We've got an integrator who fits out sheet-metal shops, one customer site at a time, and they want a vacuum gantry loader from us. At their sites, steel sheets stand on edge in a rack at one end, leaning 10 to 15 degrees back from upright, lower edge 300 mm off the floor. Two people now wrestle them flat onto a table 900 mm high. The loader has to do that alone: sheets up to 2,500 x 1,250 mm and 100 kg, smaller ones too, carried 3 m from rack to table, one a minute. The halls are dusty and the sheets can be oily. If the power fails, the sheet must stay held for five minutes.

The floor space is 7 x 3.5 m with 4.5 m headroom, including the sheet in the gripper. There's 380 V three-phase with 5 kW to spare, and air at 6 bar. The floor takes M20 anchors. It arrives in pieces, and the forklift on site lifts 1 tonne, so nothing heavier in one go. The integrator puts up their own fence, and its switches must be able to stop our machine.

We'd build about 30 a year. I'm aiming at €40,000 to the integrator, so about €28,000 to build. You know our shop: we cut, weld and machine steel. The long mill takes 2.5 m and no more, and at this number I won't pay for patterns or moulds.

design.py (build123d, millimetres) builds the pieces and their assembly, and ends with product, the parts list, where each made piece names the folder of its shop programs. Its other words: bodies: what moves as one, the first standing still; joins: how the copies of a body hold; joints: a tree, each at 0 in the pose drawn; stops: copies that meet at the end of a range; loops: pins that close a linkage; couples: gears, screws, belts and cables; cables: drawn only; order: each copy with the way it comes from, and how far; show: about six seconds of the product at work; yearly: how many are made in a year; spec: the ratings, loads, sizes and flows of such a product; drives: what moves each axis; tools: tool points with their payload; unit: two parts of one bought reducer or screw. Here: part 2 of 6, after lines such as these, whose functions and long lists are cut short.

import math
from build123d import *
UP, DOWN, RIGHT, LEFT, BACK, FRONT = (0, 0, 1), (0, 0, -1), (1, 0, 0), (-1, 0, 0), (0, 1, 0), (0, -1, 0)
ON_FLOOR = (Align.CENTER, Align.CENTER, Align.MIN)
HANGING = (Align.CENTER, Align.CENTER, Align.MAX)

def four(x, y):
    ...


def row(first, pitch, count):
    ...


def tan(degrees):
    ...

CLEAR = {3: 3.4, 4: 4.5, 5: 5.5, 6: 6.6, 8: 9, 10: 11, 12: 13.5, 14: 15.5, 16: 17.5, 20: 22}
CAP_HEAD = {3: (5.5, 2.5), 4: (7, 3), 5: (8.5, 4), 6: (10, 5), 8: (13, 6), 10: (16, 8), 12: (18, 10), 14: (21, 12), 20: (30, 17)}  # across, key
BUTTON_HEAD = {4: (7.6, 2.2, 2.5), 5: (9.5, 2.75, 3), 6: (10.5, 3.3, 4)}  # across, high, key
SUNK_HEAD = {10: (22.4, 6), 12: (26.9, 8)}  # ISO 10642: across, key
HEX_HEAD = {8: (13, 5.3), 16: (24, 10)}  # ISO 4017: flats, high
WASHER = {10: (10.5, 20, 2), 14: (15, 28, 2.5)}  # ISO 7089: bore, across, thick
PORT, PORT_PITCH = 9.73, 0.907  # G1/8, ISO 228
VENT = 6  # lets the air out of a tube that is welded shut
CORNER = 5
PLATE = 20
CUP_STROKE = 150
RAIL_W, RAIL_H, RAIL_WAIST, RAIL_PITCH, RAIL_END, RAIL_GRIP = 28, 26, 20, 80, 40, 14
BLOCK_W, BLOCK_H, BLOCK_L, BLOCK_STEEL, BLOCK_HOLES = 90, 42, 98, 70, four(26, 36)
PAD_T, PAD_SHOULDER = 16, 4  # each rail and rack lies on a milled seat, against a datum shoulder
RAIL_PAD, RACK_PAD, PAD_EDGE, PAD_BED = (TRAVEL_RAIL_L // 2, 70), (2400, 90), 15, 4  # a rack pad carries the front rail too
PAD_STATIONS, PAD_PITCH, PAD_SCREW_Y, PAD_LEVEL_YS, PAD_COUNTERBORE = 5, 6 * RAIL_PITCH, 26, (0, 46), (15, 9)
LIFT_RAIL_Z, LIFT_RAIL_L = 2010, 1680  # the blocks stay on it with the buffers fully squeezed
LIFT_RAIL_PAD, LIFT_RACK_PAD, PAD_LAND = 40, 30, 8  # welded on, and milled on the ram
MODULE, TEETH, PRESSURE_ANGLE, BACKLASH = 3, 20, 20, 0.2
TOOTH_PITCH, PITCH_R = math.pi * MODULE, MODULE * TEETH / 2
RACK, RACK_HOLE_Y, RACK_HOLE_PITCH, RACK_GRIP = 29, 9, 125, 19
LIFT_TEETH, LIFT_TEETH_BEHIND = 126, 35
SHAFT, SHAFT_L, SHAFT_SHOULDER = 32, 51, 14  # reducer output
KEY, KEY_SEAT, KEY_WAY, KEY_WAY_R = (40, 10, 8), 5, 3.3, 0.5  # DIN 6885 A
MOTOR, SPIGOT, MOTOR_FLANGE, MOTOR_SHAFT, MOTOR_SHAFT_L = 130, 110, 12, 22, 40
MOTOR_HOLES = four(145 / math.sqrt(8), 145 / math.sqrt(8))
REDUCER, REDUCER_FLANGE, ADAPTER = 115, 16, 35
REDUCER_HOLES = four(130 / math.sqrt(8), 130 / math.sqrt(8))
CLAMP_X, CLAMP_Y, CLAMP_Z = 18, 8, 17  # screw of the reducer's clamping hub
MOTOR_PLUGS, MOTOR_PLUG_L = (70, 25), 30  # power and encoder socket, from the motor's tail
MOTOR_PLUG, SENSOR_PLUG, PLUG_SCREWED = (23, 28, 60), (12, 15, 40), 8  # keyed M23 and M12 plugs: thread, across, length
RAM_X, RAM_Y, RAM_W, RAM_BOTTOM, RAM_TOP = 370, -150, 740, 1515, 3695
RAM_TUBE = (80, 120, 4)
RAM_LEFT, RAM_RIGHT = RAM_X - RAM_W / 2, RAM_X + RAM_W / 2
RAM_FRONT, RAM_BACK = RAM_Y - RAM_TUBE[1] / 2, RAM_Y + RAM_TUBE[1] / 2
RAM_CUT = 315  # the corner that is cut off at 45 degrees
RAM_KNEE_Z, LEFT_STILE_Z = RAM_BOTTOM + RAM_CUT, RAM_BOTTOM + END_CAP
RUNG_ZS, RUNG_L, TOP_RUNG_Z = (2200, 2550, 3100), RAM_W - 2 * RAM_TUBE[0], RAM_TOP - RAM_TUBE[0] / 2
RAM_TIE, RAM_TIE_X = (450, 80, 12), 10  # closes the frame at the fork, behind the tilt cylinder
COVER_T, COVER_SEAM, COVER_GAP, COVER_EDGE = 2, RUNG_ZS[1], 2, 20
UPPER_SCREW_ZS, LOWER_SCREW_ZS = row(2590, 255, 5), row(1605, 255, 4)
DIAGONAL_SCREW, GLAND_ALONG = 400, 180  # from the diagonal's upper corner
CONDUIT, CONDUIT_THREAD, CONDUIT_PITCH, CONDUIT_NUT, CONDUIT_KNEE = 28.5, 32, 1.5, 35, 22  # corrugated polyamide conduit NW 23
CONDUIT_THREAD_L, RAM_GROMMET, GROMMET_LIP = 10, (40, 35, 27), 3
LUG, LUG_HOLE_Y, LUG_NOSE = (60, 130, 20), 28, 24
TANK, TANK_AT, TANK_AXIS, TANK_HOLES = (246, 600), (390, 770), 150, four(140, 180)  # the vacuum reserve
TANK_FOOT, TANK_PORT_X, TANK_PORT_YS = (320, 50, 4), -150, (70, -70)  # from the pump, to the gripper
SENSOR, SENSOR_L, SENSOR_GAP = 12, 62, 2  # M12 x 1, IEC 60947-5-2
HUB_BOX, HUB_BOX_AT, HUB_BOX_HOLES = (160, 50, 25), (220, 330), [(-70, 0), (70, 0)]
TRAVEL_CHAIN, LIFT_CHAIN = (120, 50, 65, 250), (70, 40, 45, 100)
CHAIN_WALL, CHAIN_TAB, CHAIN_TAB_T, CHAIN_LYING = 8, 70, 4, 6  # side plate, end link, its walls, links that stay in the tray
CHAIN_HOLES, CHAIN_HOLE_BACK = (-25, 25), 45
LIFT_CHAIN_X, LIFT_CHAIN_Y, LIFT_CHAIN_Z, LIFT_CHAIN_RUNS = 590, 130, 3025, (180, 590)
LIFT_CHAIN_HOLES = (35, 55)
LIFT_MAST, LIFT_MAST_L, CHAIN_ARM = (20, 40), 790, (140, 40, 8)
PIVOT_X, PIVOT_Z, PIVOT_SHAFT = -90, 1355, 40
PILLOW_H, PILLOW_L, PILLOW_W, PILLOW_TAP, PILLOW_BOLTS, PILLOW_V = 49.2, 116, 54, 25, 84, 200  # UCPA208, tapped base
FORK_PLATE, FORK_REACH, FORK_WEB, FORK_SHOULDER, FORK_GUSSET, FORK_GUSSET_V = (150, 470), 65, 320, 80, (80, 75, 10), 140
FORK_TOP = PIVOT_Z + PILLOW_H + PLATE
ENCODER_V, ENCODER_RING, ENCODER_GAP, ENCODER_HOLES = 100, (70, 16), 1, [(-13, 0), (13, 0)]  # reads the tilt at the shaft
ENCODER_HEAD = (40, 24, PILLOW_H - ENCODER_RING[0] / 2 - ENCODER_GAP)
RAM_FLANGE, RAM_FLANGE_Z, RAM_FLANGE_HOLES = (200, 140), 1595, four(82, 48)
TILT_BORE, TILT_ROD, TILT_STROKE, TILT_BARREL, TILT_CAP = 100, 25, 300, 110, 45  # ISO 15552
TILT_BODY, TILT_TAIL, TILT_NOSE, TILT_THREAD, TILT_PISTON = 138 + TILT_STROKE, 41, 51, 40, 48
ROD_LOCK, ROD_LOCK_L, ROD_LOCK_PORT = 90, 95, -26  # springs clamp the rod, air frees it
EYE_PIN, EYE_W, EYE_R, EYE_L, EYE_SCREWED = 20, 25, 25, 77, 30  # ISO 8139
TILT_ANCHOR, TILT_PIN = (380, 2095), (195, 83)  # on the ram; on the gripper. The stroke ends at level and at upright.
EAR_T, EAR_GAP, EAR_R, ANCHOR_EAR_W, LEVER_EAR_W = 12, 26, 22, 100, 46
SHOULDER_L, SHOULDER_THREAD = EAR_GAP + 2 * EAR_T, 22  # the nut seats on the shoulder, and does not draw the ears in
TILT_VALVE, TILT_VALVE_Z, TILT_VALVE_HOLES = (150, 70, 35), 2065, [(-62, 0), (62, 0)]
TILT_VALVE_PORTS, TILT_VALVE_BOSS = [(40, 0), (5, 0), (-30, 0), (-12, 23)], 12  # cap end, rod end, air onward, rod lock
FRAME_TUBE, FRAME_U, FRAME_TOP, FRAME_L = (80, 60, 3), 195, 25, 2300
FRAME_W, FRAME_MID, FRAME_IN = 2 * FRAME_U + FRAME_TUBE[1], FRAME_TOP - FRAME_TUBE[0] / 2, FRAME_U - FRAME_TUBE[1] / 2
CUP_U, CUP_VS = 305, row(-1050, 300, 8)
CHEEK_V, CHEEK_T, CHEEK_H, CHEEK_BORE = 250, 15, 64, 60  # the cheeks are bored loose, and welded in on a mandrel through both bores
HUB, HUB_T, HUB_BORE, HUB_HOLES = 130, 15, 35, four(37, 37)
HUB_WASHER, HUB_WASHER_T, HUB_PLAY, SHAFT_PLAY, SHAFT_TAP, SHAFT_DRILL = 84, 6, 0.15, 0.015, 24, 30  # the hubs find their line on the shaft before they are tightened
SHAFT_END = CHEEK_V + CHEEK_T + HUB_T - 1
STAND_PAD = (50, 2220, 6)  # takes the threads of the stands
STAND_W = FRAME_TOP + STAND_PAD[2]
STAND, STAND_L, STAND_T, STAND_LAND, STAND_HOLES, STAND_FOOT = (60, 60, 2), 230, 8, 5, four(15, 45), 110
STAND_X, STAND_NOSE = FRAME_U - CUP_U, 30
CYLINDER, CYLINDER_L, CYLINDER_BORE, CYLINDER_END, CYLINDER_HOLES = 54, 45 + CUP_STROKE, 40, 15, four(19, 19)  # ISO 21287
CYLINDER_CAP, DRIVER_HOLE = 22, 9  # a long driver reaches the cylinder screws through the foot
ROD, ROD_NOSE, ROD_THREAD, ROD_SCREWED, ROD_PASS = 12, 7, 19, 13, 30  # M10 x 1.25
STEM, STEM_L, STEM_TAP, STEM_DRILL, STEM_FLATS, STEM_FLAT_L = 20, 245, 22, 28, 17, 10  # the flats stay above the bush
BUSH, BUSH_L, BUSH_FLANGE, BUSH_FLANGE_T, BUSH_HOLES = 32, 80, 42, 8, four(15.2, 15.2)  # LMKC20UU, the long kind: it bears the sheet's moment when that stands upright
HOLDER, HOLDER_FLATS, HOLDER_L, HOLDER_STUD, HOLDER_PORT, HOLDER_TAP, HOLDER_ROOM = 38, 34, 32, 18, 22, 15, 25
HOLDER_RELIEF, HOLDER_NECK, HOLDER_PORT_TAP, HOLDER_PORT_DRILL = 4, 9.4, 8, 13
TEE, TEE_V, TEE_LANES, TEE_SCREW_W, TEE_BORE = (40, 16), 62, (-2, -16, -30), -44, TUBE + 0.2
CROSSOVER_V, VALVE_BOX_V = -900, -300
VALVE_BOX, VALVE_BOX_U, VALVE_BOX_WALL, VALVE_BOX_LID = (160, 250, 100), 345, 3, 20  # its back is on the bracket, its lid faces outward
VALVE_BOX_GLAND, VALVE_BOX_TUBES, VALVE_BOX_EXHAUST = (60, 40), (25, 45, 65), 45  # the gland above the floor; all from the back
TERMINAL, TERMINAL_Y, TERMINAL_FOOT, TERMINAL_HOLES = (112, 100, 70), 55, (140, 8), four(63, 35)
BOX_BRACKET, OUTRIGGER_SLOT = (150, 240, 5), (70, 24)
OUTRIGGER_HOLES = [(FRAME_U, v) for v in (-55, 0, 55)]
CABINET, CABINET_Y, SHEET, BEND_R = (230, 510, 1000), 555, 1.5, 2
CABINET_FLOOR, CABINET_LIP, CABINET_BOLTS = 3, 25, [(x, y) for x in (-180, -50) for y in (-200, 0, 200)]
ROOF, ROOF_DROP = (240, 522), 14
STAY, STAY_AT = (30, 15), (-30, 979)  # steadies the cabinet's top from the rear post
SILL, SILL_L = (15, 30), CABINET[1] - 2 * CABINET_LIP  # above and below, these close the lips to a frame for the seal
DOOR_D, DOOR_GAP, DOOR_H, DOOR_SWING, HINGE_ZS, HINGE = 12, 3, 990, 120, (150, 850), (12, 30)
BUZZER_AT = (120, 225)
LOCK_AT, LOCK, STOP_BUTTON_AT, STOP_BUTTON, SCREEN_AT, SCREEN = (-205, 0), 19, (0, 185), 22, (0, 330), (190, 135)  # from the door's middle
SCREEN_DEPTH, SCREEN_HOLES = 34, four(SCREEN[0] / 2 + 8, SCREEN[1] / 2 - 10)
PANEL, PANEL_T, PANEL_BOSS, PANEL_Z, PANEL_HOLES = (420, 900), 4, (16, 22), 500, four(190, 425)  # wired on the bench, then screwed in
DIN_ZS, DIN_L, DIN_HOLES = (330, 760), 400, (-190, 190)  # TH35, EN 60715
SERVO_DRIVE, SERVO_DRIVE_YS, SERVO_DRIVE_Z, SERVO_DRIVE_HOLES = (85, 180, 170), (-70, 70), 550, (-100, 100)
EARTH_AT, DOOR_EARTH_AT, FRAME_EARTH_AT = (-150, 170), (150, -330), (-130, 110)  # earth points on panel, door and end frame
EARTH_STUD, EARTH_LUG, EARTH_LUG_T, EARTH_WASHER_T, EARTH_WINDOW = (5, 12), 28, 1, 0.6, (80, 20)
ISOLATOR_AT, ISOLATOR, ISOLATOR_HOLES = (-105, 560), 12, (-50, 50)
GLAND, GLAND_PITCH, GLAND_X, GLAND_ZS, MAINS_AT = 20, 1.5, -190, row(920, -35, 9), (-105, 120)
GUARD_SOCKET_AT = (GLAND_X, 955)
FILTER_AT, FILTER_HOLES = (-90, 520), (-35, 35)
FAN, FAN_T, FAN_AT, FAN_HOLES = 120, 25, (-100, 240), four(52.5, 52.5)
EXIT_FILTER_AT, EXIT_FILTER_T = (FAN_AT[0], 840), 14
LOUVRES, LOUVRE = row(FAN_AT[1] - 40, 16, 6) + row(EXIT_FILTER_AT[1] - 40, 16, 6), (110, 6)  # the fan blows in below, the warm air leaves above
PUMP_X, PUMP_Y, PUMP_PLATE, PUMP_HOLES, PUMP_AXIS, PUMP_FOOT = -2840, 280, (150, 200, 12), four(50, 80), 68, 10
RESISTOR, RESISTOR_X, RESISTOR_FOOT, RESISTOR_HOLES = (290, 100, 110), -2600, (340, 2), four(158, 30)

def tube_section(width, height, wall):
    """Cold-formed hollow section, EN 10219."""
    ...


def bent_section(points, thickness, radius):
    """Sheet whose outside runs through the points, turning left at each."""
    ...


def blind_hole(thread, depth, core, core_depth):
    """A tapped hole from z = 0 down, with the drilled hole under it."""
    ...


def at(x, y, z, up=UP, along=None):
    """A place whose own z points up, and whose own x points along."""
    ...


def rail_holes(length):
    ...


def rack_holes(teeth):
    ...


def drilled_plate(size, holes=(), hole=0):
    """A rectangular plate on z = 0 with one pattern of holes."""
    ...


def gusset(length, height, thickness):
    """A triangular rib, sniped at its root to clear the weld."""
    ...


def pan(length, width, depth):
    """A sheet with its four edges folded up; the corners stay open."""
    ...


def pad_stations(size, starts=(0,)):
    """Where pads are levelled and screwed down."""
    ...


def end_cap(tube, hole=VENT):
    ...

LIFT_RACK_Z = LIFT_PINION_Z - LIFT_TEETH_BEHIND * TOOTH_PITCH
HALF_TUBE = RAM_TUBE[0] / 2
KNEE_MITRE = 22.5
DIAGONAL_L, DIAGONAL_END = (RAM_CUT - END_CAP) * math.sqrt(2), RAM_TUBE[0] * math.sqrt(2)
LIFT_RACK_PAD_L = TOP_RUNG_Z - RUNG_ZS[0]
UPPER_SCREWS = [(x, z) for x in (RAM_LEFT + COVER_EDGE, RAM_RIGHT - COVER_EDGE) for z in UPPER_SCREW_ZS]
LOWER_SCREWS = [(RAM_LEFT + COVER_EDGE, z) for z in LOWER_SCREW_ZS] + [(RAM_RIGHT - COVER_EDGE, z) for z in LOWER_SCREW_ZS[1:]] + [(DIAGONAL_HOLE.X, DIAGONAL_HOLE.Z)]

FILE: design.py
def make_right_stile():
    length = RAM_TOP - RAM_KNEE_Z
    with BuildPart() as part:
        extrude(tube_section(*RAM_TUBE), amount=length)
        split(bisect_by=Plane((0, 0, length - HALF_TUBE), z_dir=(-1, 0, 1)), keep=Keep.BOTTOM)
        split(bisect_by=Plane((HALF_TUBE, 0, 0), z_dir=(tan(KNEE_MITRE), 0, 1)), keep=Keep.TOP)
        with Locations(*[at(HALF_TUBE - COVER_EDGE, -RAM_TUBE[1] / 2, z - RAM_KNEE_Z, FRONT) for z in LOWER_SCREW_ZS[1:] + UPPER_SCREW_ZS]):
            Hole(4 / 2, 2 * RAM_TUBE[2])
        with Locations(*[at(-HALF_TUBE, 0, TILT_VALVE_Z + s - RAM_KNEE_Z, LEFT) for s, _ in TILT_VALVE_HOLES]):
            Hole(4 / 2, 2 * RAM_TUBE[2])
    return part.part


def make_diagonal():
    with BuildPart() as part:
        extrude(tube_section(*RAM_TUBE), amount=-DIAGONAL_L - RAM_TUBE[0])
        split(bisect_by=Plane((HALF_TUBE, 0, 0), z_dir=(-tan(KNEE_MITRE), 0, 1)), keep=Keep.BOTTOM)
        split(bisect_by=Plane((HALF_TUBE, 0, -DIAGONAL_L), z_dir=(-1, 0, 1)), keep=Keep.TOP)
        with Locations(at(HALF_TUBE - COVER_EDGE, -RAM_TUBE[1] / 2, -DIAGONAL_SCREW, FRONT)):
            Hole(4 / 2, 2 * RAM_TUBE[2])
        with Locations(at(HALF_TUBE, 0, -GLAND_ALONG, RIGHT)):
            Hole(CONDUIT_THREAD / 2, 2 * RAM_TUBE[2])
        with Locations(at(-HALF_TUBE, 0, -GLAND_ALONG, LEFT)):
            Hole(RAM_GROMMET[1] / 2, 2 * RAM_TUBE[2])
    return part.part


def make_top_rung():
    with BuildPart() as part:
        extrude(tube_section(*RAM_TUBE), amount=RAM_W / 2, both=True)
        for end in (-1, 1):
            split(bisect_by=Plane((0, 0, end * (RAM_W / 2 - HALF_TUBE)), z_dir=(-1, 0, end)), keep=Keep.BOTTOM)
    return part.part


def make_rung():
    with BuildPart() as part:
        extrude(tube_section(*RAM_TUBE), amount=RUNG_L / 2, both=True)
        with Locations(at(0, -RAM_TUBE[1] / 2, 0, FRONT)):
            Hole(VENT / 2, 2 * RAM_TUBE[2])
    return part.part


def make_stile_cap():
    return end_cap(RAM_TUBE)


def make_diagonal_cap():
    return end_cap((round(DIAGONAL_END), *RAM_TUBE[1:]))


def make_ram_tie():
    with BuildPart() as part:
        Box(*RAM_TIE, align=(Align.MIN, Align.CENTER, Align.MIN))
    return part.part


def lift_pad(width, length, holes, datum):
    """A flat bar along x, tapped M8; z = 0 is its seat, and its shoulder stands at y = -datum."""
    with BuildPart() as part:
        with Locations((0, -datum - PAD_LAND, -PAD_T)):
            Box(length, width, PAD_T, align=Align.MIN)
            Box(length, PAD_LAND, PAD_T + PAD_SHOULDER, align=Align.MIN)
        with Locations(*[(x, 0) for x in holes]):
            Hole(8 / 2, 2 * PAD_T)
    return part.part


def make_lift_rail_pad():
    return lift_pad(LIFT_RAIL_PAD, LIFT_RAIL_L, rail_holes(LIFT_RAIL_L), RAIL_W / 2)


def make_lift_rack_pad():
    return lift_pad(LIFT_RACK_PAD, LIFT_RACK_PAD_L, [LIFT_RACK_Z - RUNG_ZS[0] + s for s in rack_holes(LIFT_TEETH)], RACK_HOLE_Y)


def make_stop_lug():
    """The buffer screws in at the origin."""
    with BuildPart() as part:
        with BuildSketch():
            with Locations((0, LUG_NOSE - LUG[1] / 2)):
                RectangleRounded(*LUG[:2], CORNER)
        extrude(amount=-LUG[2])
        Hole(10 / 2)
    return part.part


def make_chain_arm():
    with BuildPart() as part:
        with BuildSketch() as outline:
            Rectangle(*CHAIN_ARM[:2], align=(Align.MIN, Align.CENTER))
            fillet(outline.vertices().group_by(Axis.X)[-1], CORNER)
        extrude(amount=CHAIN_ARM[2])
        with Locations(*[(LIFT_CHAIN_Y - LIFT_CHAIN[3] - RAM_BACK, s - sum(LIFT_CHAIN_HOLES) / 2) for s in LIFT_CHAIN_HOLES]):
            Hole(6 / 2)
    return part.part


def make_ram_flange():
    return drilled_plate((*RAM_FLANGE, PLATE), RAM_FLANGE_HOLES, CLEAR[12])


def ear(width, height):
    """One cheek of a clevis; its pin stands at the origin, its foot at -height."""
    with BuildPart() as part:
        with BuildSketch():
            Circle(EAR_R)
            Polygon((-width / 2, -height), (width / 2, -height), (width / 2, -height + 10), (EAR_R, 0), (-EAR_R, 0), (-width / 2, -height + 10), align=None)
        extrude(amount=EAR_T)
        Hole(EYE_PIN / 2)
    return part.part


def make_anchor_ear():
    return ear(ANCHOR_EAR_W, RUNG_ZS[0] - HALF_TUBE - TILT_ANCHOR[1])


def make_lever_ear():
    return ear(LEVER_EAR_W, TILT_PIN[1] - STAND_W)


def make_upper_cover():
    bottom = COVER_SEAM + COVER_GAP / 2
    with BuildPart() as part:
        with BuildSketch():
            with Locations((RAM_X, (RAM_TOP - bottom) / 2)):
                RectangleRounded(RAM_W, RAM_TOP - bottom, COVER_T)
        extrude(amount=COVER_T)
        with Locations(*[(x, z - bottom) for x, z in UPPER_SCREWS]):
            Hole(CLEAR[5] / 2)
    return part.part


def make_lower_cover():
    height = COVER_SEAM - COVER_GAP / 2 - RAM_BOTTOM
    with BuildPart() as part:
        with BuildSketch() as outline:
            Polygon((RAM_LEFT, 0), (RAM_RIGHT - RAM_CUT, 0), (RAM_RIGHT, RAM_CUT), (RAM_RIGHT, height), (RAM_LEFT, height), align=None)
            fillet(outline.vertices(), COVER_T)
        extrude(amount=COVER_T)
        with Locations(*[(x, z - RAM_BOTTOM) for x, z in LOWER_SCREWS]):
            Hole(CLEAR[5] / 2)
    return part.part


# Tilt fork

PILLOW_HOLES = four(PILLOW_BOLTS / 2, PILLOW_V)


def make_fork_plate():
    with BuildPart() as part:
        with BuildSketch():
            with Locations((FORK_PLATE[0] / 2 - FORK_REACH, 0)):
                RectangleRounded(*FORK_PLATE, CORNER)
        extrude(amount=PLATE)
        with Locations(*PILLOW_HOLES):
            Hole(CLEAR[14] / 2)
        with Locations((0, ENCODER_V)), Locations(*ENCODER_HOLES):
            Hole(CLEAR[4] / 2)
    return part.part


def make_fork_web():
    flange, top = RAM_FLANGE_Z - FORK_TOP, RAM_FLANGE_Z + RAM_FLANGE[1] / 2 - FORK_TOP
    with BuildPart() as part:
        with BuildSketch() as outline:
            Rectangle(FORK_WEB, FORK_SHOULDER, align=(Align.CENTER, Align.MIN))
            Rectangle(RAM_FLANGE[0], top, align=(Align.CENTER, Align.MIN))
            fillet(outline.vertices().filter_by(lambda v: v.Y > 0), 2 * CORNER)
        extrude(amount=PLATE)
        with Locations((0, flange)), Locations(*RAM_FLANGE_HOLES):
            Hole(12 / 2)
    return part.part


def make_fork_gusset():
    return gusset(*FORK_GUSSET)


def make_pivot_shaft():
    with BuildPart() as part:
        Cylinder(HUB_BORE / 2 - SHAFT_PLAY, 2 * SHAFT_END)
        Cylinder(PIVOT_SHAFT / 2 - SHAFT_PLAY, 2 * CHEEK_V)
        chamfer(part.edges().filter_by(GeomType.CIRCLE).filter_by(lambda e: e.radius > HUB_BORE / 2 or abs(e.center().Z) > CHEEK_V + 1), 1)
        with Locations(at(0, 0, SHAFT_END), at(0, 0, -SHAFT_END, DOWN)):
            add(blind_hole(12, SHAFT_TAP, 10.2, SHAFT_DRILL), mode=Mode.SUBTRACT)
    return part.part


def make_pivot_hub():
    """z = 0 bears on the cheek."""
    with BuildPart() as part:
        Cylinder(HUB / 2, HUB_T, align=ON_FLOOR)
        Cylinder(CHEEK_BORE / 2 - HUB_PLAY, CHEEK_T, align=HANGING)
        chamfer(part.edges().group_by(Axis.Z)[0] + part.edges().group_by(Axis.Z)[-1], 1)
        with Locations(at(0, 0, -CHEEK_T, DOWN)):
            CounterSinkHole(HUB_BORE / 2, HUB_BORE / 2 + 0.5, counter_sink_angle=90)
        with Locations(*HUB_HOLES):
            Hole(CLEAR[8] / 2)
    return part.part


def make_hub_washer():
    with BuildPart() as part:
        Cylinder(HUB_WASHER / 2, HUB_WASHER_T, align=ON_FLOOR)
        Hole(CLEAR[12] / 2)
    return part.part


# Gripper

STATIONS = [(side, v) for side in (-1, 1) for v in CUP_VS]
STAND_PAD_HOLES = [(x, v + y) for v in CUP_VS for x, y in STAND_HOLES] + [(0, VALVE_BOX_V + v) for _, v in OUTRIGGER_HOLES]
TEE_SIDES = [-1 if side < 0 and abs(v + TEE_V) < FORK_WEB / 2 else 1 for side, v in STATIONS]  # the left row swings past the fork: its tubes keep away from it
TEE_VS = {side: [v + way * TEE_V for (s, v), way in zip(STATIONS, TEE_SIDES) if s == side] + [CROSSOVER_V] + [VALVE_BOX_V] * (side > 0) for side in (-1, 1)}
BUSH_TURN = Rot(0, 0, 45)


def frame_tube(length):
    """Mitred at both ends; +x is its outer face."""
    with BuildPart() as part:
        extrude(Plane.ZX * tube_section(*FRAME_TUBE), amount=length / 2, both=True)
        for end in (-1, 1):
            split(bisect_by=Plane((FRAME_TUBE[1] / 2, end * length / 2, 0), z_dir=(-1, end, 0)), keep=Keep.BOTTOM)
    return part.part


def side_beam(side):
    top, outside, wall = FRAME_TUBE[0] / 2, FRAME_TUBE[1] / 2, FRAME_TUBE[2]
    with BuildPart() as part:
        add(frame_tube(FRAME_L))
        with Locations((0, 0, top)), Locations(*STAND_PAD_HOLES):
            Hole(CLEAR[6] / 2, 2 * wall)
        with Locations(*[at(outside, side * v, TEE_SCREW_W - FRAME_MID, RIGHT) for v in TEE_VS[side]]):
            Hole(3 / 2, 2 * wall)
    return part.part


def make_left_beam():
    return side_beam(-1)


def make_right_beam():
    return side_beam(1)


def make_end_beam():
    return frame_tube(FRAME_W)


def make_stand_pad():
    with BuildPart() as part:
        Box(*STAND_PAD, align=ON_FLOOR)
        with Locations(*STAND_PAD_HOLES):
            Hole(6 / 2)
    return part.part


def make_cheek():
    with BuildPart() as part:
        with BuildSketch() as outline:
            with Locations((0, FRAME_MID)):
                Rectangle(2 * FRAME_IN, CHEEK_H)
            Circle(HUB / 2)
            fillet(outline.vertices().filter_by(lambda v: 0 < abs(v.X) < HUB / 2 - 1), 2 * CORNER)
        extrude(amount=CHEEK_T)
        Hole(CHEEK_BORE / 2)
        with Locations(*HUB_HOLES):
            Hole(8 / 2)
    return part.part


def make_stand_foot():
    """About the stem's axis; x points away from the frame."""
    heel, toe = STAND_X - STAND[0] / 2 - STAND_LAND, STAND_X + STAND[0] / 2 + STAND_LAND
    with BuildPart() as part:
        with BuildSketch() as outline:
            Polygon((heel, -STAND_FOOT / 2), (toe, -STAND_FOOT / 2), (-STAND_NOSE, -STAND_NOSE), (STAND_NOSE, -STAND_NOSE),
                    (STAND_NOSE, STAND_NOSE), (-STAND_NOSE, STAND_NOSE), (toe, STAND_FOOT / 2), (heel, STAND_FOOT / 2), align=None)
            fillet(outline.vertices(), CORNER)
        extrude(amount=STAND_T)
        Hole(BUSH / 2 + 0.15)
        with Locations(BUSH_TURN), Locations(*BUSH_HOLES):
            Hole(5 / 2)
        with Locations(*CYLINDER_HOLES):
            Hole(DRIVER_HOLE / 2)
        with Locations((STAND_X, 0)), Locations(*STAND_HOLES, (0, 0)):
            Hole(CLEAR[6] / 2)
    return part.part


def make_stand_post():
    with BuildPart() as part:
        extrude(tube_section(*STAND), amount=STAND_L)
    return part.part


def make_stand_head():
    heel = STAND_X - STAND[0] / 2 - STAND_LAND
    with BuildPart() as part:
        with BuildSketch():
            with Locations(((heel + STAND_NOSE) / 2, 0)):
                RectangleRounded(STAND_NOSE - heel, STAND[1] + 2 * STAND_LAND, CORNER)
        extrude(amount=STAND_T)
        Hole(ROD_PASS / 2)
        with Locations(*CYLINDER_HOLES):
            Hole(CLEAR[6] / 2)
    return part.part


def make_stem():
    with BuildPart() as part:
        Cylinder(STEM / 2, STEM_L, align=HANGING)
        chamfer(part.edges().filter_by(GeomType.CIRCLE), 1)
        with PolarLocations((STEM_FLATS + STEM) / 2, 2):
            Box(STEM, STEM, STEM_FLAT_L, align=HANGING, mode=Mode.SUBTRACT)
        add(blind_hole(10, STEM_TAP, 8.75, STEM_DRILL), mode=Mode.SUBTRACT)
        with Locations(at(0, 0, -STEM_L, DOWN)):
            add(blind_hole(12, STEM_TAP, 10.2, STEM_DRILL), mode=Mode.SUBTRACT)
    return part.part


def make_cup_holder():
    """The cup screws in at z = 0; the vacuum comes in through the flat at +y."""
    with BuildPart() as part:
        with BuildSketch(Plane.XZ):
            Polygon((0, 0), (HOLDER / 2 - 1, 0), (HOLDER / 2, 1), (HOLDER / 2, HOLDER_L - 1), (HOLDER / 2 - 1, HOLDER_L), (HOLDER_NECK / 2, HOLDER_L),
                    (HOLDER_NECK / 2, HOLDER_L + HOLDER_RELIEF), (6, HOLDER_L + HOLDER_RELIEF), (6, HOLDER_L + HOLDER_STUD - 1.2), (4.8, HOLDER_L + HOLDER_STUD), (0, HOLDER_L + HOLDER_STUD), align=None)
        revolve(axis=Axis.Z)
        with Locations((0, HOLDER_FLATS / 2)):
            Box(HOLDER, HOLDER, HOLDER_L, align=(Align.CENTER, Align.MIN, Align.MIN), mode=Mode.SUBTRACT)
        with Locations(at(0, 0, 0, DOWN)):
            add(blind_hole(12, HOLDER_TAP, 10.2, HOLDER_ROOM), mode=Mode.SUBTRACT)
        with Locations(at(0, HOLDER_FLATS / 2, HOLDER_PORT, BACK)):
            add(blind_hole(PORT, HOLDER_PORT_TAP, 8.8, HOLDER_PORT_DRILL), mode=Mode.SUBTRACT)
    return part.part


def make_outrigger():
    inner, outer = FRAME_IN, VALVE_BOX_U + VALVE_BOX[2]
    with BuildPart() as part:
        with BuildSketch():
            with Locations(((inner + outer) / 2, 0)):
                RectangleRounded(outer - inner, VALVE_BOX[0], CORNER)
            with Locations((VALVE_BOX_U + VALVE_BOX_TUBES[1], 0)):
                SlotOverall(*OUTRIGGER_SLOT, mode=Mode.SUBTRACT)
        extrude(amount=STAND_T)
        with Locations(*OUTRIGGER_HOLES):
            Hole(CLEAR[6] / 2)
    return part.part


def make_box_bracket():
    return drilled_plate(BOX_BRACKET, [(x, y + TERMINAL_Y + (VALVE_BOX[1] - BOX_BRACKET[1]) / 2) for x, y in TERMINAL_HOLES], 5)


# Cabinet, about the middle of its back; the door is at -x

CABINET_LINE = [(-CABINET[0], -CABINET[1] / 2 + CABINET_LIP), (-CABINET[0], -CABINET[1] / 2), (0, -CABINET[1] / 2), (0, CABINET[1] / 2),
                (-CABINET[0], CABINET[1] / 2), (-CABINET[0], CABINET[1] / 2 - CABINET_LIP)]
GLANDS = [(GLAND_X, z) for z in GLAND_ZS] + [MAINS_AT]


def make_cabinet_shell():
    rear, front = Plane.XZ.offset(-CABINET[1] / 2), Plane.XZ.offset(CABINET[1] / 2)
    with BuildPart() as part:
        extrude(bent_section(CABINET_LINE, SHEET, BEND_R), amount=CABINET[2], dir=UP)
        with BuildSketch(rear):
            with Locations(*GLANDS, GUARD_SOCKET_AT):
                Circle(GLAND / 2 + 0.25)
            with Locations(*[(FILTER_AT[0] + x, FILTER_AT[1]) for x in FILTER_HOLES], STAY_AT):
                Circle(CLEAR[6] / 2)
            with Locations(FAN_AT, EXIT_FILTER_AT), Locations(*FAN_HOLES):
                Circle(CLEAR[4] / 2)
            with Locations(*[(FAN_AT[0], z) for z in LOUVRES]):
                SlotOverall(*LOUVRE)
        extrude(amount=SHEET, mode=Mode.SUBTRACT)
        with BuildSketch(front):
            with Locations(ISOLATOR_AT):
                Circle(ISOLATOR / 2 + 0.25)
            with Locations(*[(ISOLATOR_AT[0], ISOLATOR_AT[1] + z) for z in ISOLATOR_HOLES]):
                Circle(CLEAR[5] / 2)
        extrude(amount=-SHEET, mode=Mode.SUBTRACT)
    return part.part


def make_cabinet_floor():
    with BuildPart() as part:
        with BuildSketch():
            RectangleRounded(*CABINET[:2], BEND_R + SHEET, align=(Align.MAX, Align.CENTER))
            with Locations(FRAME_EARTH_AT), Locations(((EARTH_WINDOW[0] - EARTH_WINDOW[1]) / 2, 0)):
                SlotOverall(*EARTH_WINDOW, mode=Mode.SUBTRACT)
        extrude(amount=CABINET_FLOOR)
        with Locations(*CABINET_BOLTS):
            Hole(CLEAR[5] / 2)
    return part.part


def make_cabinet_roof():
    return pan(*ROOF, ROOF_DROP)


SILL_LINE = [(0, SILL[1]), (0, 0), (SILL[0], 0)]


def make_cabinet_sill():
    with BuildPart() as part:
        extrude(bent_section(SILL_LINE, SHEET, BEND_R), amount=SILL_L / 2, both=True)
    return part.part


def make_cabinet_door():
    """z = 0 is its outside, y its height."""
    with BuildPart() as part:
        add(pan(CABINET[1], DOOR_H, DOOR_D))
        with BuildSketch():
            with Locations(LOCK_AT):
                Circle(LOCK / 2 + 0.15)
            with Locations(DOOR_EARTH_AT):
                Circle(EARTH_STUD[0] / 2)
            with Locations(STOP_BUTTON_AT, BUZZER_AT):
                Circle(STOP_BUTTON / 2 + 0.25)
            with Locations(SCREEN_AT):
                RectangleRounded(SCREEN[0] + 1, SCREEN[1] + 1, 1)
                with Locations(*SCREEN_HOLES):
                    Circle(CLEAR[4] / 2)
        extrude(amount=SHEET, mode=Mode.SUBTRACT)
    return part.part


def make_mounting_panel():
    with BuildPart() as part:
        add(drilled_plate((*PANEL, PANEL_T), PANEL_HOLES, CLEAR[8]))
        with Locations(*[(x, z - PANEL_Z) for x in DIN_HOLES for z in DIN_ZS], *[(x, SERVO_DRIVE_Z + s - PANEL_Z) for x in SERVO_DRIVE_YS for s in SERVO_DRIVE_HOLES]):
            Hole(4 / 2)
        with Locations((EARTH_AT[0], EARTH_AT[1] - PANEL_Z)):
            Hole(EARTH_STUD[0] / 2)
    return part.part


# Bought parts

def hexagon(flats):
    with BuildSketch() as section:
        RegularPolygon(flats / 2, 6, major_radius=False)
    return section.sketch


def cap_screw(size, length):
    """ISO 4762."""
    across, key = CAP_HEAD[size]
    with BuildPart() as part:
        Cylinder(across / 2, size, align=ON_FLOOR)
        Cylinder(size / 2, length, align=HANGING)
        extrude(Plane.XY.offset(size) * hexagon(key), amount=-0.55 * size, mode=Mode.SUBTRACT)
    return part.part


def button_screw(size, length):
    """ISO 7380."""
    across, high, key = BUTTON_HEAD[size]
    with BuildPart() as part:
        Cone(across / 2, key * 0.75, high, align=ON_FLOOR)
        Cylinder(size / 2, length, align=HANGING)
        extrude(Plane.XY.offset(high) * hexagon(key), amount=-0.6 * high, mode=Mode.SUBTRACT)
    return part.part


def sunk_screw(size, length):
    """ISO 10642."""
    across, key = SUNK_HEAD[size]
    with BuildPart() as part:
        Cone(size / 2, across / 2, (across - size) / 2, align=HANGING)
        Cylinder(size / 2, length, align=HANGING)
        extrude(hexagon(key), amount=-4, mode=Mode.SUBTRACT)
    return part.part


def hex_screw(size, length):
    """ISO 4017."""
    flats, high = HEX_HEAD[size]
    with BuildPart() as part:
        extrude(hexagon(flats), amount=high)
        Cylinder(size / 2, length, align=HANGING)
    return part.part


def nut(size, flats, high):
    with BuildPart() as part:
        extrude(hexagon(flats), amount=high)
        Hole(size / 2)
    return part.part


def washer(size):
    bore, across, thick = WASHER[size]
    with BuildPart() as part:
        Cylinder(across / 2, thick, align=ON_FLOOR)
        Hole(bore / 2)
    return part.part


def spring_pin(size, length, wall):
    """ISO 8752, as fitted; it is 0.5 larger when free."""
    with BuildPart() as part:
        add(pin(size, length))
        Hole(size / 2 - wall)
        Box(size, 1, length, align=(Align.MIN, Align.CENTER, Align.MIN), mode=Mode.SUBTRACT)
    return part.part


def stiff_nut(size, flats, high, collar):
    """ISO 7040."""
    with BuildPart() as part:
        extrude(hexagon(flats), amount=high)
        with Locations((0, 0, high)):
            Cone(0.47 * flats, 0.4 * flats, collar, align=ON_FLOOR)
        Hole(size / 2)
    return part.part


def pin(size, length, align=ON_FLOOR):
    with BuildPart() as part:
        Cylinder(size / 2, length, align=align)
        chamfer(part.edges().filter_by(GeomType.CIRCLE), size / 12)
    return part.part


def resin_bed(size):
    """Under two pads; their screws are waxed, and leave holes."""
    length, width = size
    with BuildPart() as part:
        with Locations((0, -PAD_EDGE, -PAD_T)):
            Box(2 * length, width, PAD_BED, align=Align.MIN)
        with Locations(*[(x, y) for x in pad_stations(size, (0, length)) for y in (PAD_SCREW_Y, *PAD_LEVEL_YS)]):
            Hole(CLEAR[8] / 2, 2 * PAD_T)
    return part.part


def rail_section(play):
    half, waist = RAIL_W / 2 + play, RAIL_WAIST / 2 + play
    side = [(half, 0), (half, 6 + play), (waist, 10 + play), (waist, 14 - play), (half, 18 - play), (half, RAIL_H - 3 + play), (half - 3, RAIL_H + play)]
    with BuildSketch(Plane.YZ) as section:
        Polygon(*side, *[(-y, z) for y, z in side[::-1]], align=None)
    return section.sketch


def rail(length):
    with BuildPart() as part:
        extrude(rail_section(0), amount=length, dir=RIGHT)
        with Locations(*[(x, 0, RAIL_H) for x in rail_holes(length)]):
            CounterBoreHole(CLEAR[8] / 2, 7, RAIL_H - RAIL_GRIP, RAIL_H)
    return part.part


BLOCK_FLANGE = 14


def make_block():
    """z = 0 is the rail's base."""
    with BuildPart() as part:
        with Locations((0, 0, BLOCK_H)):
            Box(BLOCK_STEEL, BLOCK_W, BLOCK_FLANGE, align=HANGING)
        with Locations((0, 0, 6)):
            Box(BLOCK_L, 58, BLOCK_H - 8, align=ON_FLOOR)
        extrude(rail_section(0.04), amount=BLOCK_L, both=True, mode=Mode.SUBTRACT)
        with Locations(*BLOCK_HOLES):
            Hole(10 / 2)
    return part.part


def rack(teeth, holes):
    """Its back at y = 0; it starts in a gap, at x = 0."""
    pitch_line, tip, root = RACK - MODULE, MODULE, 1.25 * MODULE
    flank = lambda height: TOOTH_PITCH / 4 - height * tan(PRESSURE_ANGLE)
    tooth = [(-flank(-root), pitch_line - root), (-flank(tip), RACK), (flank(tip), RACK), (flank(-root), pitch_line - root)]
    line = [(middle + x, y) for middle in row(TOOTH_PITCH / 2, TOOTH_PITCH, teeth) for x, y in tooth]
    with BuildPart() as part:
        with BuildSketch():
            Polygon((0, 0), (teeth * TOOTH_PITCH, 0), (teeth * TOOTH_PITCH, pitch_line - root), *line[::-1], (0, pitch_line - root), align=None)
        extrude(amount=RACK)
        with Locations(*[(x, RACK_HOLE_Y, RACK) for x in holes]):
            CounterBoreHole(CLEAR[8] / 2, 7, RACK - RACK_GRIP, RACK)
    return part.part


PLAY = 0.05  # between the fixed and the moving part of a bought unit
SHAFT_END_Z = -SHAFT_SHOULDER - SHAFT_L
KEY_Z = -SHAFT_SHOULDER - SHAFT_L / 2


def reducer(length):
    """z = 0 bears on the drive plate."""
    with BuildPart() as part:
        with BuildSketch():
            RectangleRounded(REDUCER, REDUCER, CORNER)
        extrude(amount=REDUCER_FLANGE)
        Cylinder(SPIGOT / 2 - 0.01, 12, align=HANGING)
        Cylinder(REDUCER / 2 - 1, length, align=ON_FLOOR)
        Hole(30 / 2 + PLAY)
        Cylinder(45 / 2 + PLAY, 50, mode=Mode.SUBTRACT)
        with Locations((0, 0, 20 - PLAY)):
            Cylinder(40, length - 34, align=ON_FLOOR, mode=Mode.SUBTRACT)
        with Locations(*REDUCER_HOLES):
            Hole(8 / 2)
    return part.part


def key_section():
    with BuildSketch(Plane.YZ.offset(SHAFT / 2 - KEY_SEAT)) as section:
        SlotOverall(KEY[0], KEY[1], rotation=90)
    return section.sketch


def reducer_output(length):
    with BuildPart() as part:
        with BuildSketch(Plane.XZ):
            Polygon((0, SHAFT_END_Z), (SHAFT / 2 - 1, SHAFT_END_Z), (SHAFT / 2, SHAFT_END_Z + 1), (SHAFT / 2, -SHAFT_SHOULDER), (22.5, -SHAFT_SHOULDER), (22.5, 20),
                    (39, 20), (39, length - 14 - 2 * PLAY), (0, length - 14 - 2 * PLAY), align=None)
        revolve(axis=Axis.Z)
        extrude(Pos(0, 0, KEY_Z) * key_section(), amount=KEY[2], mode=Mode.SUBTRACT)
        with Locations(at(0, 0, SHAFT_END_Z, DOWN)):
            add(blind_hole(12, 28, 10.2, 32), mode=Mode.SUBTRACT)
    return part.part


def make_key():
    with BuildPart() as part:
        extrude(key_section(), amount=KEY[2])
        chamfer(part.edges().group_by(Axis.X)[-1], KEY_WAY_R)
    return part.part


def reducer_input():
    """Sun wheel and slit clamping hub; z = 0 is the top of the reducer's housing."""
    with BuildPart() as part:
        Cylinder(15, 2 * 13.5)
        with Locations((0, 0, PLAY)):
            Cylinder(25, ADAPTER - 7, align=ON_FLOOR)
        with Locations((0, 0, ADAPTER)):
            Cylinder(MOTOR_SHAFT / 2, MOTOR_SHAFT_L + 2, align=HANGING, mode=Mode.SUBTRACT)
        with Locations((0, 0, 8)):
            Box(30, 2, ADAPTER, align=(Align.MIN, Align.CENTER, Align.MIN), mode=Mode.SUBTRACT)
        with Locations(at(CLAMP_X, 25, CLAMP_Z, BACK)):
            CounterBoreHole(CLEAR[6] / 2, 5.5, 25 - CLAMP_Y, 25)
            Hole(6 / 2, 50)
    return part.part


def reducer_adapter():
    with BuildPart() as part:
        with BuildSketch():
            RectangleRounded(MOTOR, MOTOR, 8)
        extrude(amount=ADAPTER)
        with Locations((0, 0, ADAPTER)):
            CounterBoreHole(28, SPIGOT / 2 + 0.02, 6)
            with Locations(*MOTOR_HOLES):
                Hole(8 / 2, 24)
        with Locations(at(CLAMP_X, MOTOR / 2, CLAMP_Z, BACK)):
            Hole(6, MOTOR / 2)  # for the clamping screw
    return part.part


def motor(length):
    """z = 0 bears on the adapter; the sockets stand toward +y."""
    with BuildPart() as part:
        with BuildSketch():
            RectangleRounded(MOTOR, MOTOR, 8)
        extrude(amount=MOTOR_FLANGE)
        with BuildSketch() as ribbed:
            Rectangle(MOTOR, MOTOR)
            chamfer(ribbed.vertices(), 39)
            with PolarLocations(MOTOR / 2, 4), GridLocations(1, 12, 1, 4):
                Rectangle(8, 5, mode=Mode.SUBTRACT)
        extrude(amount=length - 35)
        Cylinder(58, length, align=ON_FLOOR)
        fillet(part.edges().group_by(Axis.Z)[-1], 6)
        Cylinder(SPIGOT / 2, 5, align=HANGING)
        for back in MOTOR_PLUGS:
            with Locations(at(0, 50, length - back, BACK)):
                Cylinder(13, MOTOR / 2 - 50 + MOTOR_PLUG_L - PLUG_SCREWED, align=ON_FLOOR)
                Cylinder(MOTOR_PLUG[0] / 2, MOTOR / 2 - 50 + MOTOR_PLUG_L, align=ON_FLOOR)
        Cylinder(MOTOR_SHAFT / 2 + PLAY, 50, mode=Mode.SUBTRACT)
        with Locations((0, 0, 20 - PLAY)):
            Cylinder(30.5, length - 70 + 2 * PLAY, align=ON_FLOOR, mode=Mode.SUBTRACT)
        with Locations(*MOTOR_HOLES):
            Hole(CLEAR[8] / 2)
    return part.part


def rotor(length):
    with BuildPart() as part:
        Cylinder(MOTOR_SHAFT / 2, 2 * MOTOR_SHAFT_L)
        with Locations((0, 0, 20)):
            Cylinder(30, length - 70, align=ON_FLOOR)
    return part.part


def plug(thread, across, length):
    """Its ring nut starts at z = 0; the lead leaves along +z."""
    with BuildPart() as part:
        with BuildSketch(Plane.XZ):
            Polygon((thread / 2, 0), (across / 2, 0), (across / 2, length * 0.3), (across / 2 - 1.5, length * 0.3), (across / 2 - 1.5, length * 0.7), (across / 3, length),
                    (0, length), (0, PLUG_SCREWED), (thread / 2, PLUG_SCREWED), align=None)
        revolve(axis=Axis.Z)
    return part.part


def buffer(across, length, stud, stud_length, waists):
    """Cellular polyurethane on a stud."""
    with BuildPart() as part:
        Cylinder(across / 2, length, align=ON_FLOOR)
        fillet(part.edges().group_by(Axis.Z)[-1], across / 8)
        for k in range(waists):
            with Locations((0, 0, length * (k + 1) / (waists + 1))):
                Torus(across / 2 + 6, 10, mode=Mode.SUBTRACT)
        Cylinder(stud / 2, stud_length, align=HANGING)
    return part.part


def make_sensor():
    """z = 0 is its sensing face."""
    with BuildPart() as part:
        Cylinder(SENSOR / 2, SENSOR_L, align=ON_FLOOR)
    return part.part


BOX_SOCKETS = [at(x, 0, HUB_BOX[2]) for x in row(-50, 20, 6)] + [at(end * HUB_BOX[0] / 2, 0, HUB_BOX[2] / 2, (end, 0, 0)) for end in (-1, 1)]  # six inputs, bus in, bus out


def make_sensor_box():
    with BuildPart() as part:
        Box(*HUB_BOX, align=ON_FLOOR)
        fillet(part.edges().filter_by(Axis.Z), CORNER)
        with Locations(*BOX_SOCKETS):
            Cylinder(SENSOR_PLUG[0] / 2, PLUG_SCREWED, align=ON_FLOOR)
        with Locations(*HUB_BOX_HOLES):
            Hole(CLEAR[5] / 2)
    return part.part

def chain_bend(size, lying=0):
    """The links that lie in the bend, and the next ones that lie in the tray; both runs leave toward -x."""
    width, height, pitch, radius = size
    count = round(math.pi * radius / pitch)
    step = 180 / count
    pins = PolarLocations(radius, count + 1, -90, 180, endpoint=True).locations + [Pos(x, -radius) for x in row(-pitch, -pitch, lying)]
    links = PolarLocations(radius * math.cos(math.radians(step / 2)), count, step / 2 - 90, 180).locations + [Pos(x, -radius) * Rot(0, 0, 90) for x in row(-pitch / 2, -pitch, lying)]
    with BuildPart() as part:
        with BuildSketch(Plane.XY.offset(width / 2 - CHAIN_WALL), Plane.XY.offset(-width / 2)):
            with Locations(*links):
                Rectangle(height - 8, math.pi * radius / count)
            with Locations(*pins):
                Circle(height / 2)
                Circle(height / 6, mode=Mode.SUBTRACT)
        extrude(amount=CHAIN_WALL)
        with Locations(*links), Locations((height / 2 - 6.5, 0), (6.5 - height / 2, 0)):
            Box(3, pitch / 4, width - CHAIN_WALL)
    return part.part


def chain_end(size, holes):
    """The last link, with its pin at the origin; the chain leaves along +x."""
    width, height = size[:2]
    with BuildPart() as part:
        with BuildSketch(Plane.XY.offset(width / 2 - CHAIN_TAB_T), Plane.XY.offset(-width / 2)):
            Circle(height / 2)
            Rectangle(CHAIN_TAB, height, align=(Align.MAX, Align.CENTER))
            Circle(height / 6, mode=Mode.SUBTRACT)
        extrude(amount=CHAIN_TAB_T)
        with Locations((0, -height / 2)):
            Box(CHAIN_TAB, CHAIN_TAB_T, width, align=(Align.MAX, Align.MIN, Align.CENTER))
        with Locations(*holes):
            Hole(CLEAR[6] / 2, 2 * CHAIN_TAB_T)
    return part.part


def make_travel_chain_end():
    return chain_end(TRAVEL_CHAIN, [at(-CHAIN_HOLE_BACK, -TRAVEL_CHAIN[1] / 2, z, BACK) for z in CHAIN_HOLES])


def make_lift_chain_end():
    """Screwed on by one cheek; the other has holes for the key."""
    with BuildPart() as part:
        add(chain_end(LIFT_CHAIN, [at(-s, 0, -LIFT_CHAIN[0] / 2) for s in LIFT_CHAIN_HOLES]))
        with Locations(*[(-s, 0, LIFT_CHAIN[0] / 2) for s in LIFT_CHAIN_HOLES]):
            Hole(6, CHAIN_TAB_T)
    return part.part


PUMP_INLET, PUMP_TERMINAL = (190, 85, PUMP_AXIS), (100, 40, PUMP_AXIS + 72)


def make_pump():
    with BuildPart() as part:
        with BuildSketch(Plane.XY.offset(PUMP_AXIS)):
            Polygon((-60, 0), (240, 0), (240, 38), (215, 45), (215, 62), (140, 62), (140, 54), (120, 54), (120, 60), (-25, 60), (-45, 56), (-60, 38), align=None)
        revolve(axis=Axis((0, 0, PUMP_AXIS), RIGHT))
        with Locations(*[(x, 0, PUMP_AXIS) for x in row(-10, 14, 6)]):
            Cylinder(63, 5, rotation=(0, 90, 0))
        Box(PUMP_PLATE[0] - 20, PUMP_PLATE[1] - 16, PUMP_FOOT, align=ON_FLOOR)
        Box(110, 70, PUMP_AXIS, align=ON_FLOOR)
        with Locations((PUMP_TERMINAL[0], 0, PUMP_AXIS)):
            Box(75, 2 * PUMP_TERMINAL[1], 86, align=ON_FLOOR)
        with Locations(at(*PUMP_INLET, BACK)):
            Cylinder(11, 40, align=HANGING)
        with Locations(*PUMP_HOLES):
            Hole(CLEAR[8] / 2)
    return part.part


def make_vacuum_tank():
    """z = 0 stands on the deck; it lies along y, with its ports toward -x and its gauge on top."""
    (across, length), wall, knuckle = TANK, 2.5, 70
    with BuildPart() as part:
        with BuildSketch(Plane.XY.offset(TANK_AXIS)):
            RectangleRounded(across, length, knuckle)
            split(bisect_by=Plane.YZ)
        revolve(axis=Axis((0, 0, TANK_AXIS), BACK))
        with Locations(*[(0, y) for _, y in TANK_HOLES[1:3]]):
            Box(*TANK_FOOT, align=ON_FLOOR)
            Box(0.7 * across, TANK_FOOT[2], TANK_AXIS, align=ON_FLOOR)
        with Locations(*[at(TANK_PORT_X, y, TANK_AXIS, RIGHT) for y in TANK_PORT_YS]):
            Cylinder(12, 40, align=ON_FLOOR)
        with Locations((0, 0, TANK_AXIS + across / 2)):
            Cylinder(7, 40)
            with Locations(at(0, 0, 45, BACK)):
                Cylinder(63 / 2, 28)
        with BuildSketch(Plane.XY.offset(TANK_AXIS)):
            RectangleRounded(across - 2 * wall, length - 2 * wall, knuckle - wall)
            split(bisect_by=Plane.YZ)
        revolve(axis=Axis((0, 0, TANK_AXIS), BACK), mode=Mode.SUBTRACT)
        with Locations(*[at(TANK_PORT_X, y, TANK_AXIS, LEFT) for y in TANK_PORT_YS]):
            Hole(4.5, 40)
        with Locations(*TANK_HOLES):
            Hole(CLEAR[8] / 2, 2 * TANK_FOOT[2])
    return part.part


def make_resistor():
    """A wound ceramic core in a slotted guard."""
    length, width, height = RESISTOR
    with BuildPart() as part:
        Box(RESISTOR_FOOT[0], width, RESISTOR_FOOT[1], align=ON_FLOOR)
        Box(*RESISTOR, align=ON_FLOOR)
        with Locations((0, 0, RESISTOR_FOOT[1])):
            Box(length - 2, width - 2, height - RESISTOR_FOOT[1] - 1, align=ON_FLOOR, mode=Mode.SUBTRACT)
        with Locations((0, 0, height / 2)), GridLocations(20, 1, 13, 1):
            Box(6, width, height - 30, mode=Mode.SUBTRACT)
        with Locations(at(0, 0, height / 2, RIGHT)):
            Cylinder(0.3 * width, length)
        with Locations(*RESISTOR_HOLES):
            Hole(CLEAR[6] / 2)
    return part.part


PILLOW_TAPS = [(side * PILLOW_BOLTS / 2, PILLOW_H, 0) for side in (-1, 1)]


def make_pillow_block():
    """Its base faces +y."""
    with BuildPart() as part:
        with BuildSketch():
            Circle(PILLOW_H - 1)
            Polygon((-PILLOW_L / 2, PILLOW_H), (-PILLOW_L / 2, 20), (-46, 0), (46, 0), (PILLOW_L / 2, 20), (PILLOW_L / 2, PILLOW_H), align=None)
        extrude(amount=17, both=True)
        with Locations((0, PILLOW_H)):
            Box(PILLOW_L, 13, PILLOW_W, align=(Align.CENTER, Align.MAX, Align.CENTER))
        Hole(53 / 2 + PLAY)
        Cylinder(30.5, 12 + 2 * PLAY, mode=Mode.SUBTRACT)
        with Locations(*[at(*mouth, BACK) for mouth in PILLOW_TAPS]):
            Hole(14 / 2, PILLOW_TAP)
    return part.part


RING_SCREW = 23


def make_pillow_ring():
    with BuildPart() as part:
        with Locations((0, 0, -19)):
            Cylinder(53 / 2, PILLOW_H, align=ON_FLOOR)
        Cylinder(30, 12)
        Hole(PIVOT_SHAFT / 2)
        with Locations(at(0, -53 / 2, RING_SCREW, FRONT)):
            Hole(8 / 2, 12)
    return part.part


def make_encoder_ring():
    across, width = ENCODER_RING
    with BuildPart() as part:
        Cylinder(across / 2, width)
        Hole(PIVOT_SHAFT / 2)
        with Locations(at(0, -across / 2, 0, FRONT)):
            Hole(8 / 2, 20)
    return part.part


def make_encoder_head():
    """z = 0 bears under the fork plate."""
    with BuildPart() as part:
        Box(*ENCODER_HEAD, align=HANGING)
        with Locations(*ENCODER_HOLES):
            Hole(4 / 2, 12)
    return part.part


TILT_PORT, TILT_PORTS = 20.96, (TILT_TAIL + TILT_CAP / 2, TILT_TAIL + TILT_BODY - TILT_CAP / 2)  # G1/2
TIE_RODS = four(44.5, 44.5)
TILT_ROD_L = TILT_BODY - TILT_CAP + ROD_LOCK_L + TILT_NOSE
LOCK_PORT = (ROD_LOCK / 2, ROD_LOCK_PORT, TILT_TAIL + TILT_BODY + ROD_LOCK_L / 2)
REED_ZS = (TILT_TAIL + TILT_CAP + 25, TILT_TAIL + TILT_BODY - TILT_CAP - 25)


def make_tilt_barrel():
    """Its swivel eye is at the origin, the rod leaves along +z, the ports face +x."""
    front = TILT_TAIL + TILT_BODY
    with BuildPart() as part:
        with BuildSketch(Plane.XY.offset(EYE_R + 1)):
            RectangleRounded(TILT_BARREL, TILT_BARREL, 10)
        extrude(amount=TILT_TAIL + TILT_CAP - EYE_R - 1)
        with BuildSketch(Plane.XY.offset(front)):
            RectangleRounded(TILT_BARREL, TILT_BARREL, 10)
        extrude(amount=-TILT_CAP)
        with Locations((0, 0, TILT_TAIL)):
            Cylinder(TILT_BORE / 2 + 3, TILT_BODY, align=ON_FLOOR)
            Cylinder(55 / 2, TILT_BODY + ROD_LOCK_L + 36, align=ON_FLOOR)
            with Locations(*TIE_RODS):
                Cylinder(5, TILT_BODY, align=ON_FLOOR)
        with BuildSketch(Plane.XY.offset(front)):
            RectangleRounded(ROD_LOCK, ROD_LOCK, 8)
        extrude(amount=ROD_LOCK_L)
        Cylinder(EYE_R, EYE_W, rotation=(90, 0, 0))
        Box(2 * EYE_R - 4, EYE_W, TILT_TAIL, align=ON_FLOOR)
        Cylinder(EYE_PIN / 2 + 0.02, EYE_W, rotation=(90, 0, 0), mode=Mode.SUBTRACT)
        with Locations((0, 0, TILT_TAIL + TILT_CAP)):
            Cylinder(TILT_BORE / 2, TILT_STROKE + TILT_PISTON, align=ON_FLOOR, mode=Mode.SUBTRACT)
            Cylinder(TILT_ROD / 2 + PLAY, TILT_BODY + ROD_LOCK_L, align=ON_FLOOR, mode=Mode.SUBTRACT)
        with Locations(*[at(TILT_BARREL / 2, 0, z, RIGHT) for z in TILT_PORTS]):
            Hole(TILT_PORT / 2, 16)
        with Locations(at(*LOCK_PORT, RIGHT)):
            Hole(PORT / 2, 8)
    return part.part


def make_tilt_rod():
    with BuildPart() as part:
        Cylinder(TILT_BORE / 2 - PLAY, TILT_PISTON, align=ON_FLOOR)
        Cylinder(TILT_ROD / 2, TILT_ROD_L, align=ON_FLOOR)
        Cylinder(20 / 2, TILT_ROD_L + TILT_THREAD, align=ON_FLOOR)
    return part.part


def make_reed_switch():
    with BuildPart() as part:
        Box(16, 16, 28)
        Hole(5)
        with Locations((-8, -8)):
            Box(8, 8, 28, mode=Mode.SUBTRACT)
    return part.part


def make_rod_eye():
    with BuildPart() as part:
        Cylinder(EYE_R - 1, EYE_W, rotation=(90, 0, 0))
        Cylinder(EYE_W / 2 - 0.5, EYE_L, align=HANGING)
        with Locations((0, 0, -EYE_L)):
            Cylinder(16, 36, align=ON_FLOOR)
            Cylinder(20 / 2, EYE_SCREWED + 3, align=ON_FLOOR, mode=Mode.SUBTRACT)
        Cylinder(EYE_PIN / 2 + 0.02, EYE_W, rotation=(90, 0, 0), mode=Mode.SUBTRACT)
    return part.part


def make_shoulder_screw():
    """ISO 7379, 20 with M16."""
    with BuildPart() as part:
        Cylinder(15, 14, align=ON_FLOOR)
        Cylinder(EYE_PIN / 2 - 0.02, SHOULDER_L, align=HANGING)
        Cylinder(16 / 2, SHOULDER_L + SHOULDER_THREAD, align=HANGING)
        extrude(Plane.XY.offset(14) * hexagon(10), amount=-8, mode=Mode.SUBTRACT)
    return part.part


def make_tilt_valve():
    with BuildPart() as part:
        Box(*TILT_VALVE, align=ON_FLOOR)
        fillet(part.edges().filter_by(Axis.Z), 3)
        with Locations((0, 0, TILT_VALVE[2])), Locations(*TILT_VALVE_PORTS):
            Cylinder(9, TILT_VALVE_BOSS, align=ON_FLOOR)
        with Locations(*TILT_VALVE_HOLES):
            Hole(CLEAR[4] / 2)
    return part.part


def elbow(port, thread_length, tube, rise, reach):
    """Push-in fitting: its thread points to -z, its tube leaves along +x."""
    with BuildPart() as part:
        Cylinder(port / 2, thread_length, align=HANGING)
        extrude(hexagon(round(port + 4)), amount=4)
        Cylinder(tube / 2 + 3.5, rise + tube / 2 + 4, align=ON_FLOOR)
        with Locations(at(0, 0, rise, RIGHT)):
            Cylinder(tube / 2 + 3, reach, align=ON_FLOOR)
            Cylinder(tube / 2, reach, align=ON_FLOOR, mode=Mode.SUBTRACT)
        with Locations((0, 0, rise + 2)):
            Cylinder(2.5, rise + 2 + thread_length, align=HANGING, mode=Mode.SUBTRACT)
    return part.part


CYLINDER_PORTS = (CYLINDER_END, CYLINDER_L - CYLINDER_END)


def make_cup_cylinder():
    """z = 0 stands on the stand's head; the ports face -x."""
    with BuildPart() as part:
        with BuildSketch():
            RectangleRounded(CYLINDER, CYLINDER, CORNER)
        extrude(amount=CYLINDER_L)
        with BuildSketch(Plane.XY.offset(CYLINDER_CAP)):  # the barrel, between its corner ribs
            with PolarLocations(CYLINDER / 2, 4):
                Rectangle(5, 30)
        extrude(amount=CYLINDER_L - 2 * CYLINDER_CAP, mode=Mode.SUBTRACT)
        with BuildSketch(Plane.XY.offset(CYLINDER_CAP), Plane.XY.offset(CYLINDER_L - CYLINDER_CAP - 1)):  # the seams of the end caps
            Rectangle(CYLINDER, CYLINDER)
            RectangleRounded(CYLINDER - 2, CYLINDER - 2, CORNER - 1, mode=Mode.SUBTRACT)
        extrude(amount=1, mode=Mode.SUBTRACT)
        with Locations((0, 0, CYLINDER_CAP / 2), (0, 0, CYLINDER_L - CYLINDER_CAP / 2)), PolarLocations(CYLINDER / 2, 3, -90, 270):  # their pockets
            Box(5, 20, 7, mode=Mode.SUBTRACT)
        with Locations((0, 0, CYLINDER_L)), Locations(*CYLINDER_HOLES):  # their screws
            CounterBoreHole(6 / 2, 5, 3, 16)
        with Locations((0, 0, CYLINDER_END)):
            Cylinder(CYLINDER_BORE / 2, CYLINDER_L - 2 * CYLINDER_END, align=ON_FLOOR, mode=Mode.SUBTRACT)
        Hole(ROD / 2 + PLAY, 2 * CYLINDER_END)
        with Locations(*CYLINDER_HOLES):
            Hole(6 / 2, 16)
        with Locations(*[at(-CYLINDER / 2, 0, z, LEFT) for z in CYLINDER_PORTS]):
            CounterBoreHole(2, PORT / 2, 6, 12)
    return part.part


ROD_L = CUP_STROKE + CYLINDER_END + ROD_NOSE


def make_cup_rod():
    """z = 0 is the piston's underside."""
    with BuildPart() as part:
        Cylinder(CYLINDER_BORE / 2 - PLAY, CYLINDER_L - 2 * CYLINDER_END - CUP_STROKE, align=ON_FLOOR)
        Cylinder(ROD / 2, ROD_L, align=HANGING)
        Cylinder(10 / 2, ROD_L + ROD_THREAD, align=HANGING)
    return part.part
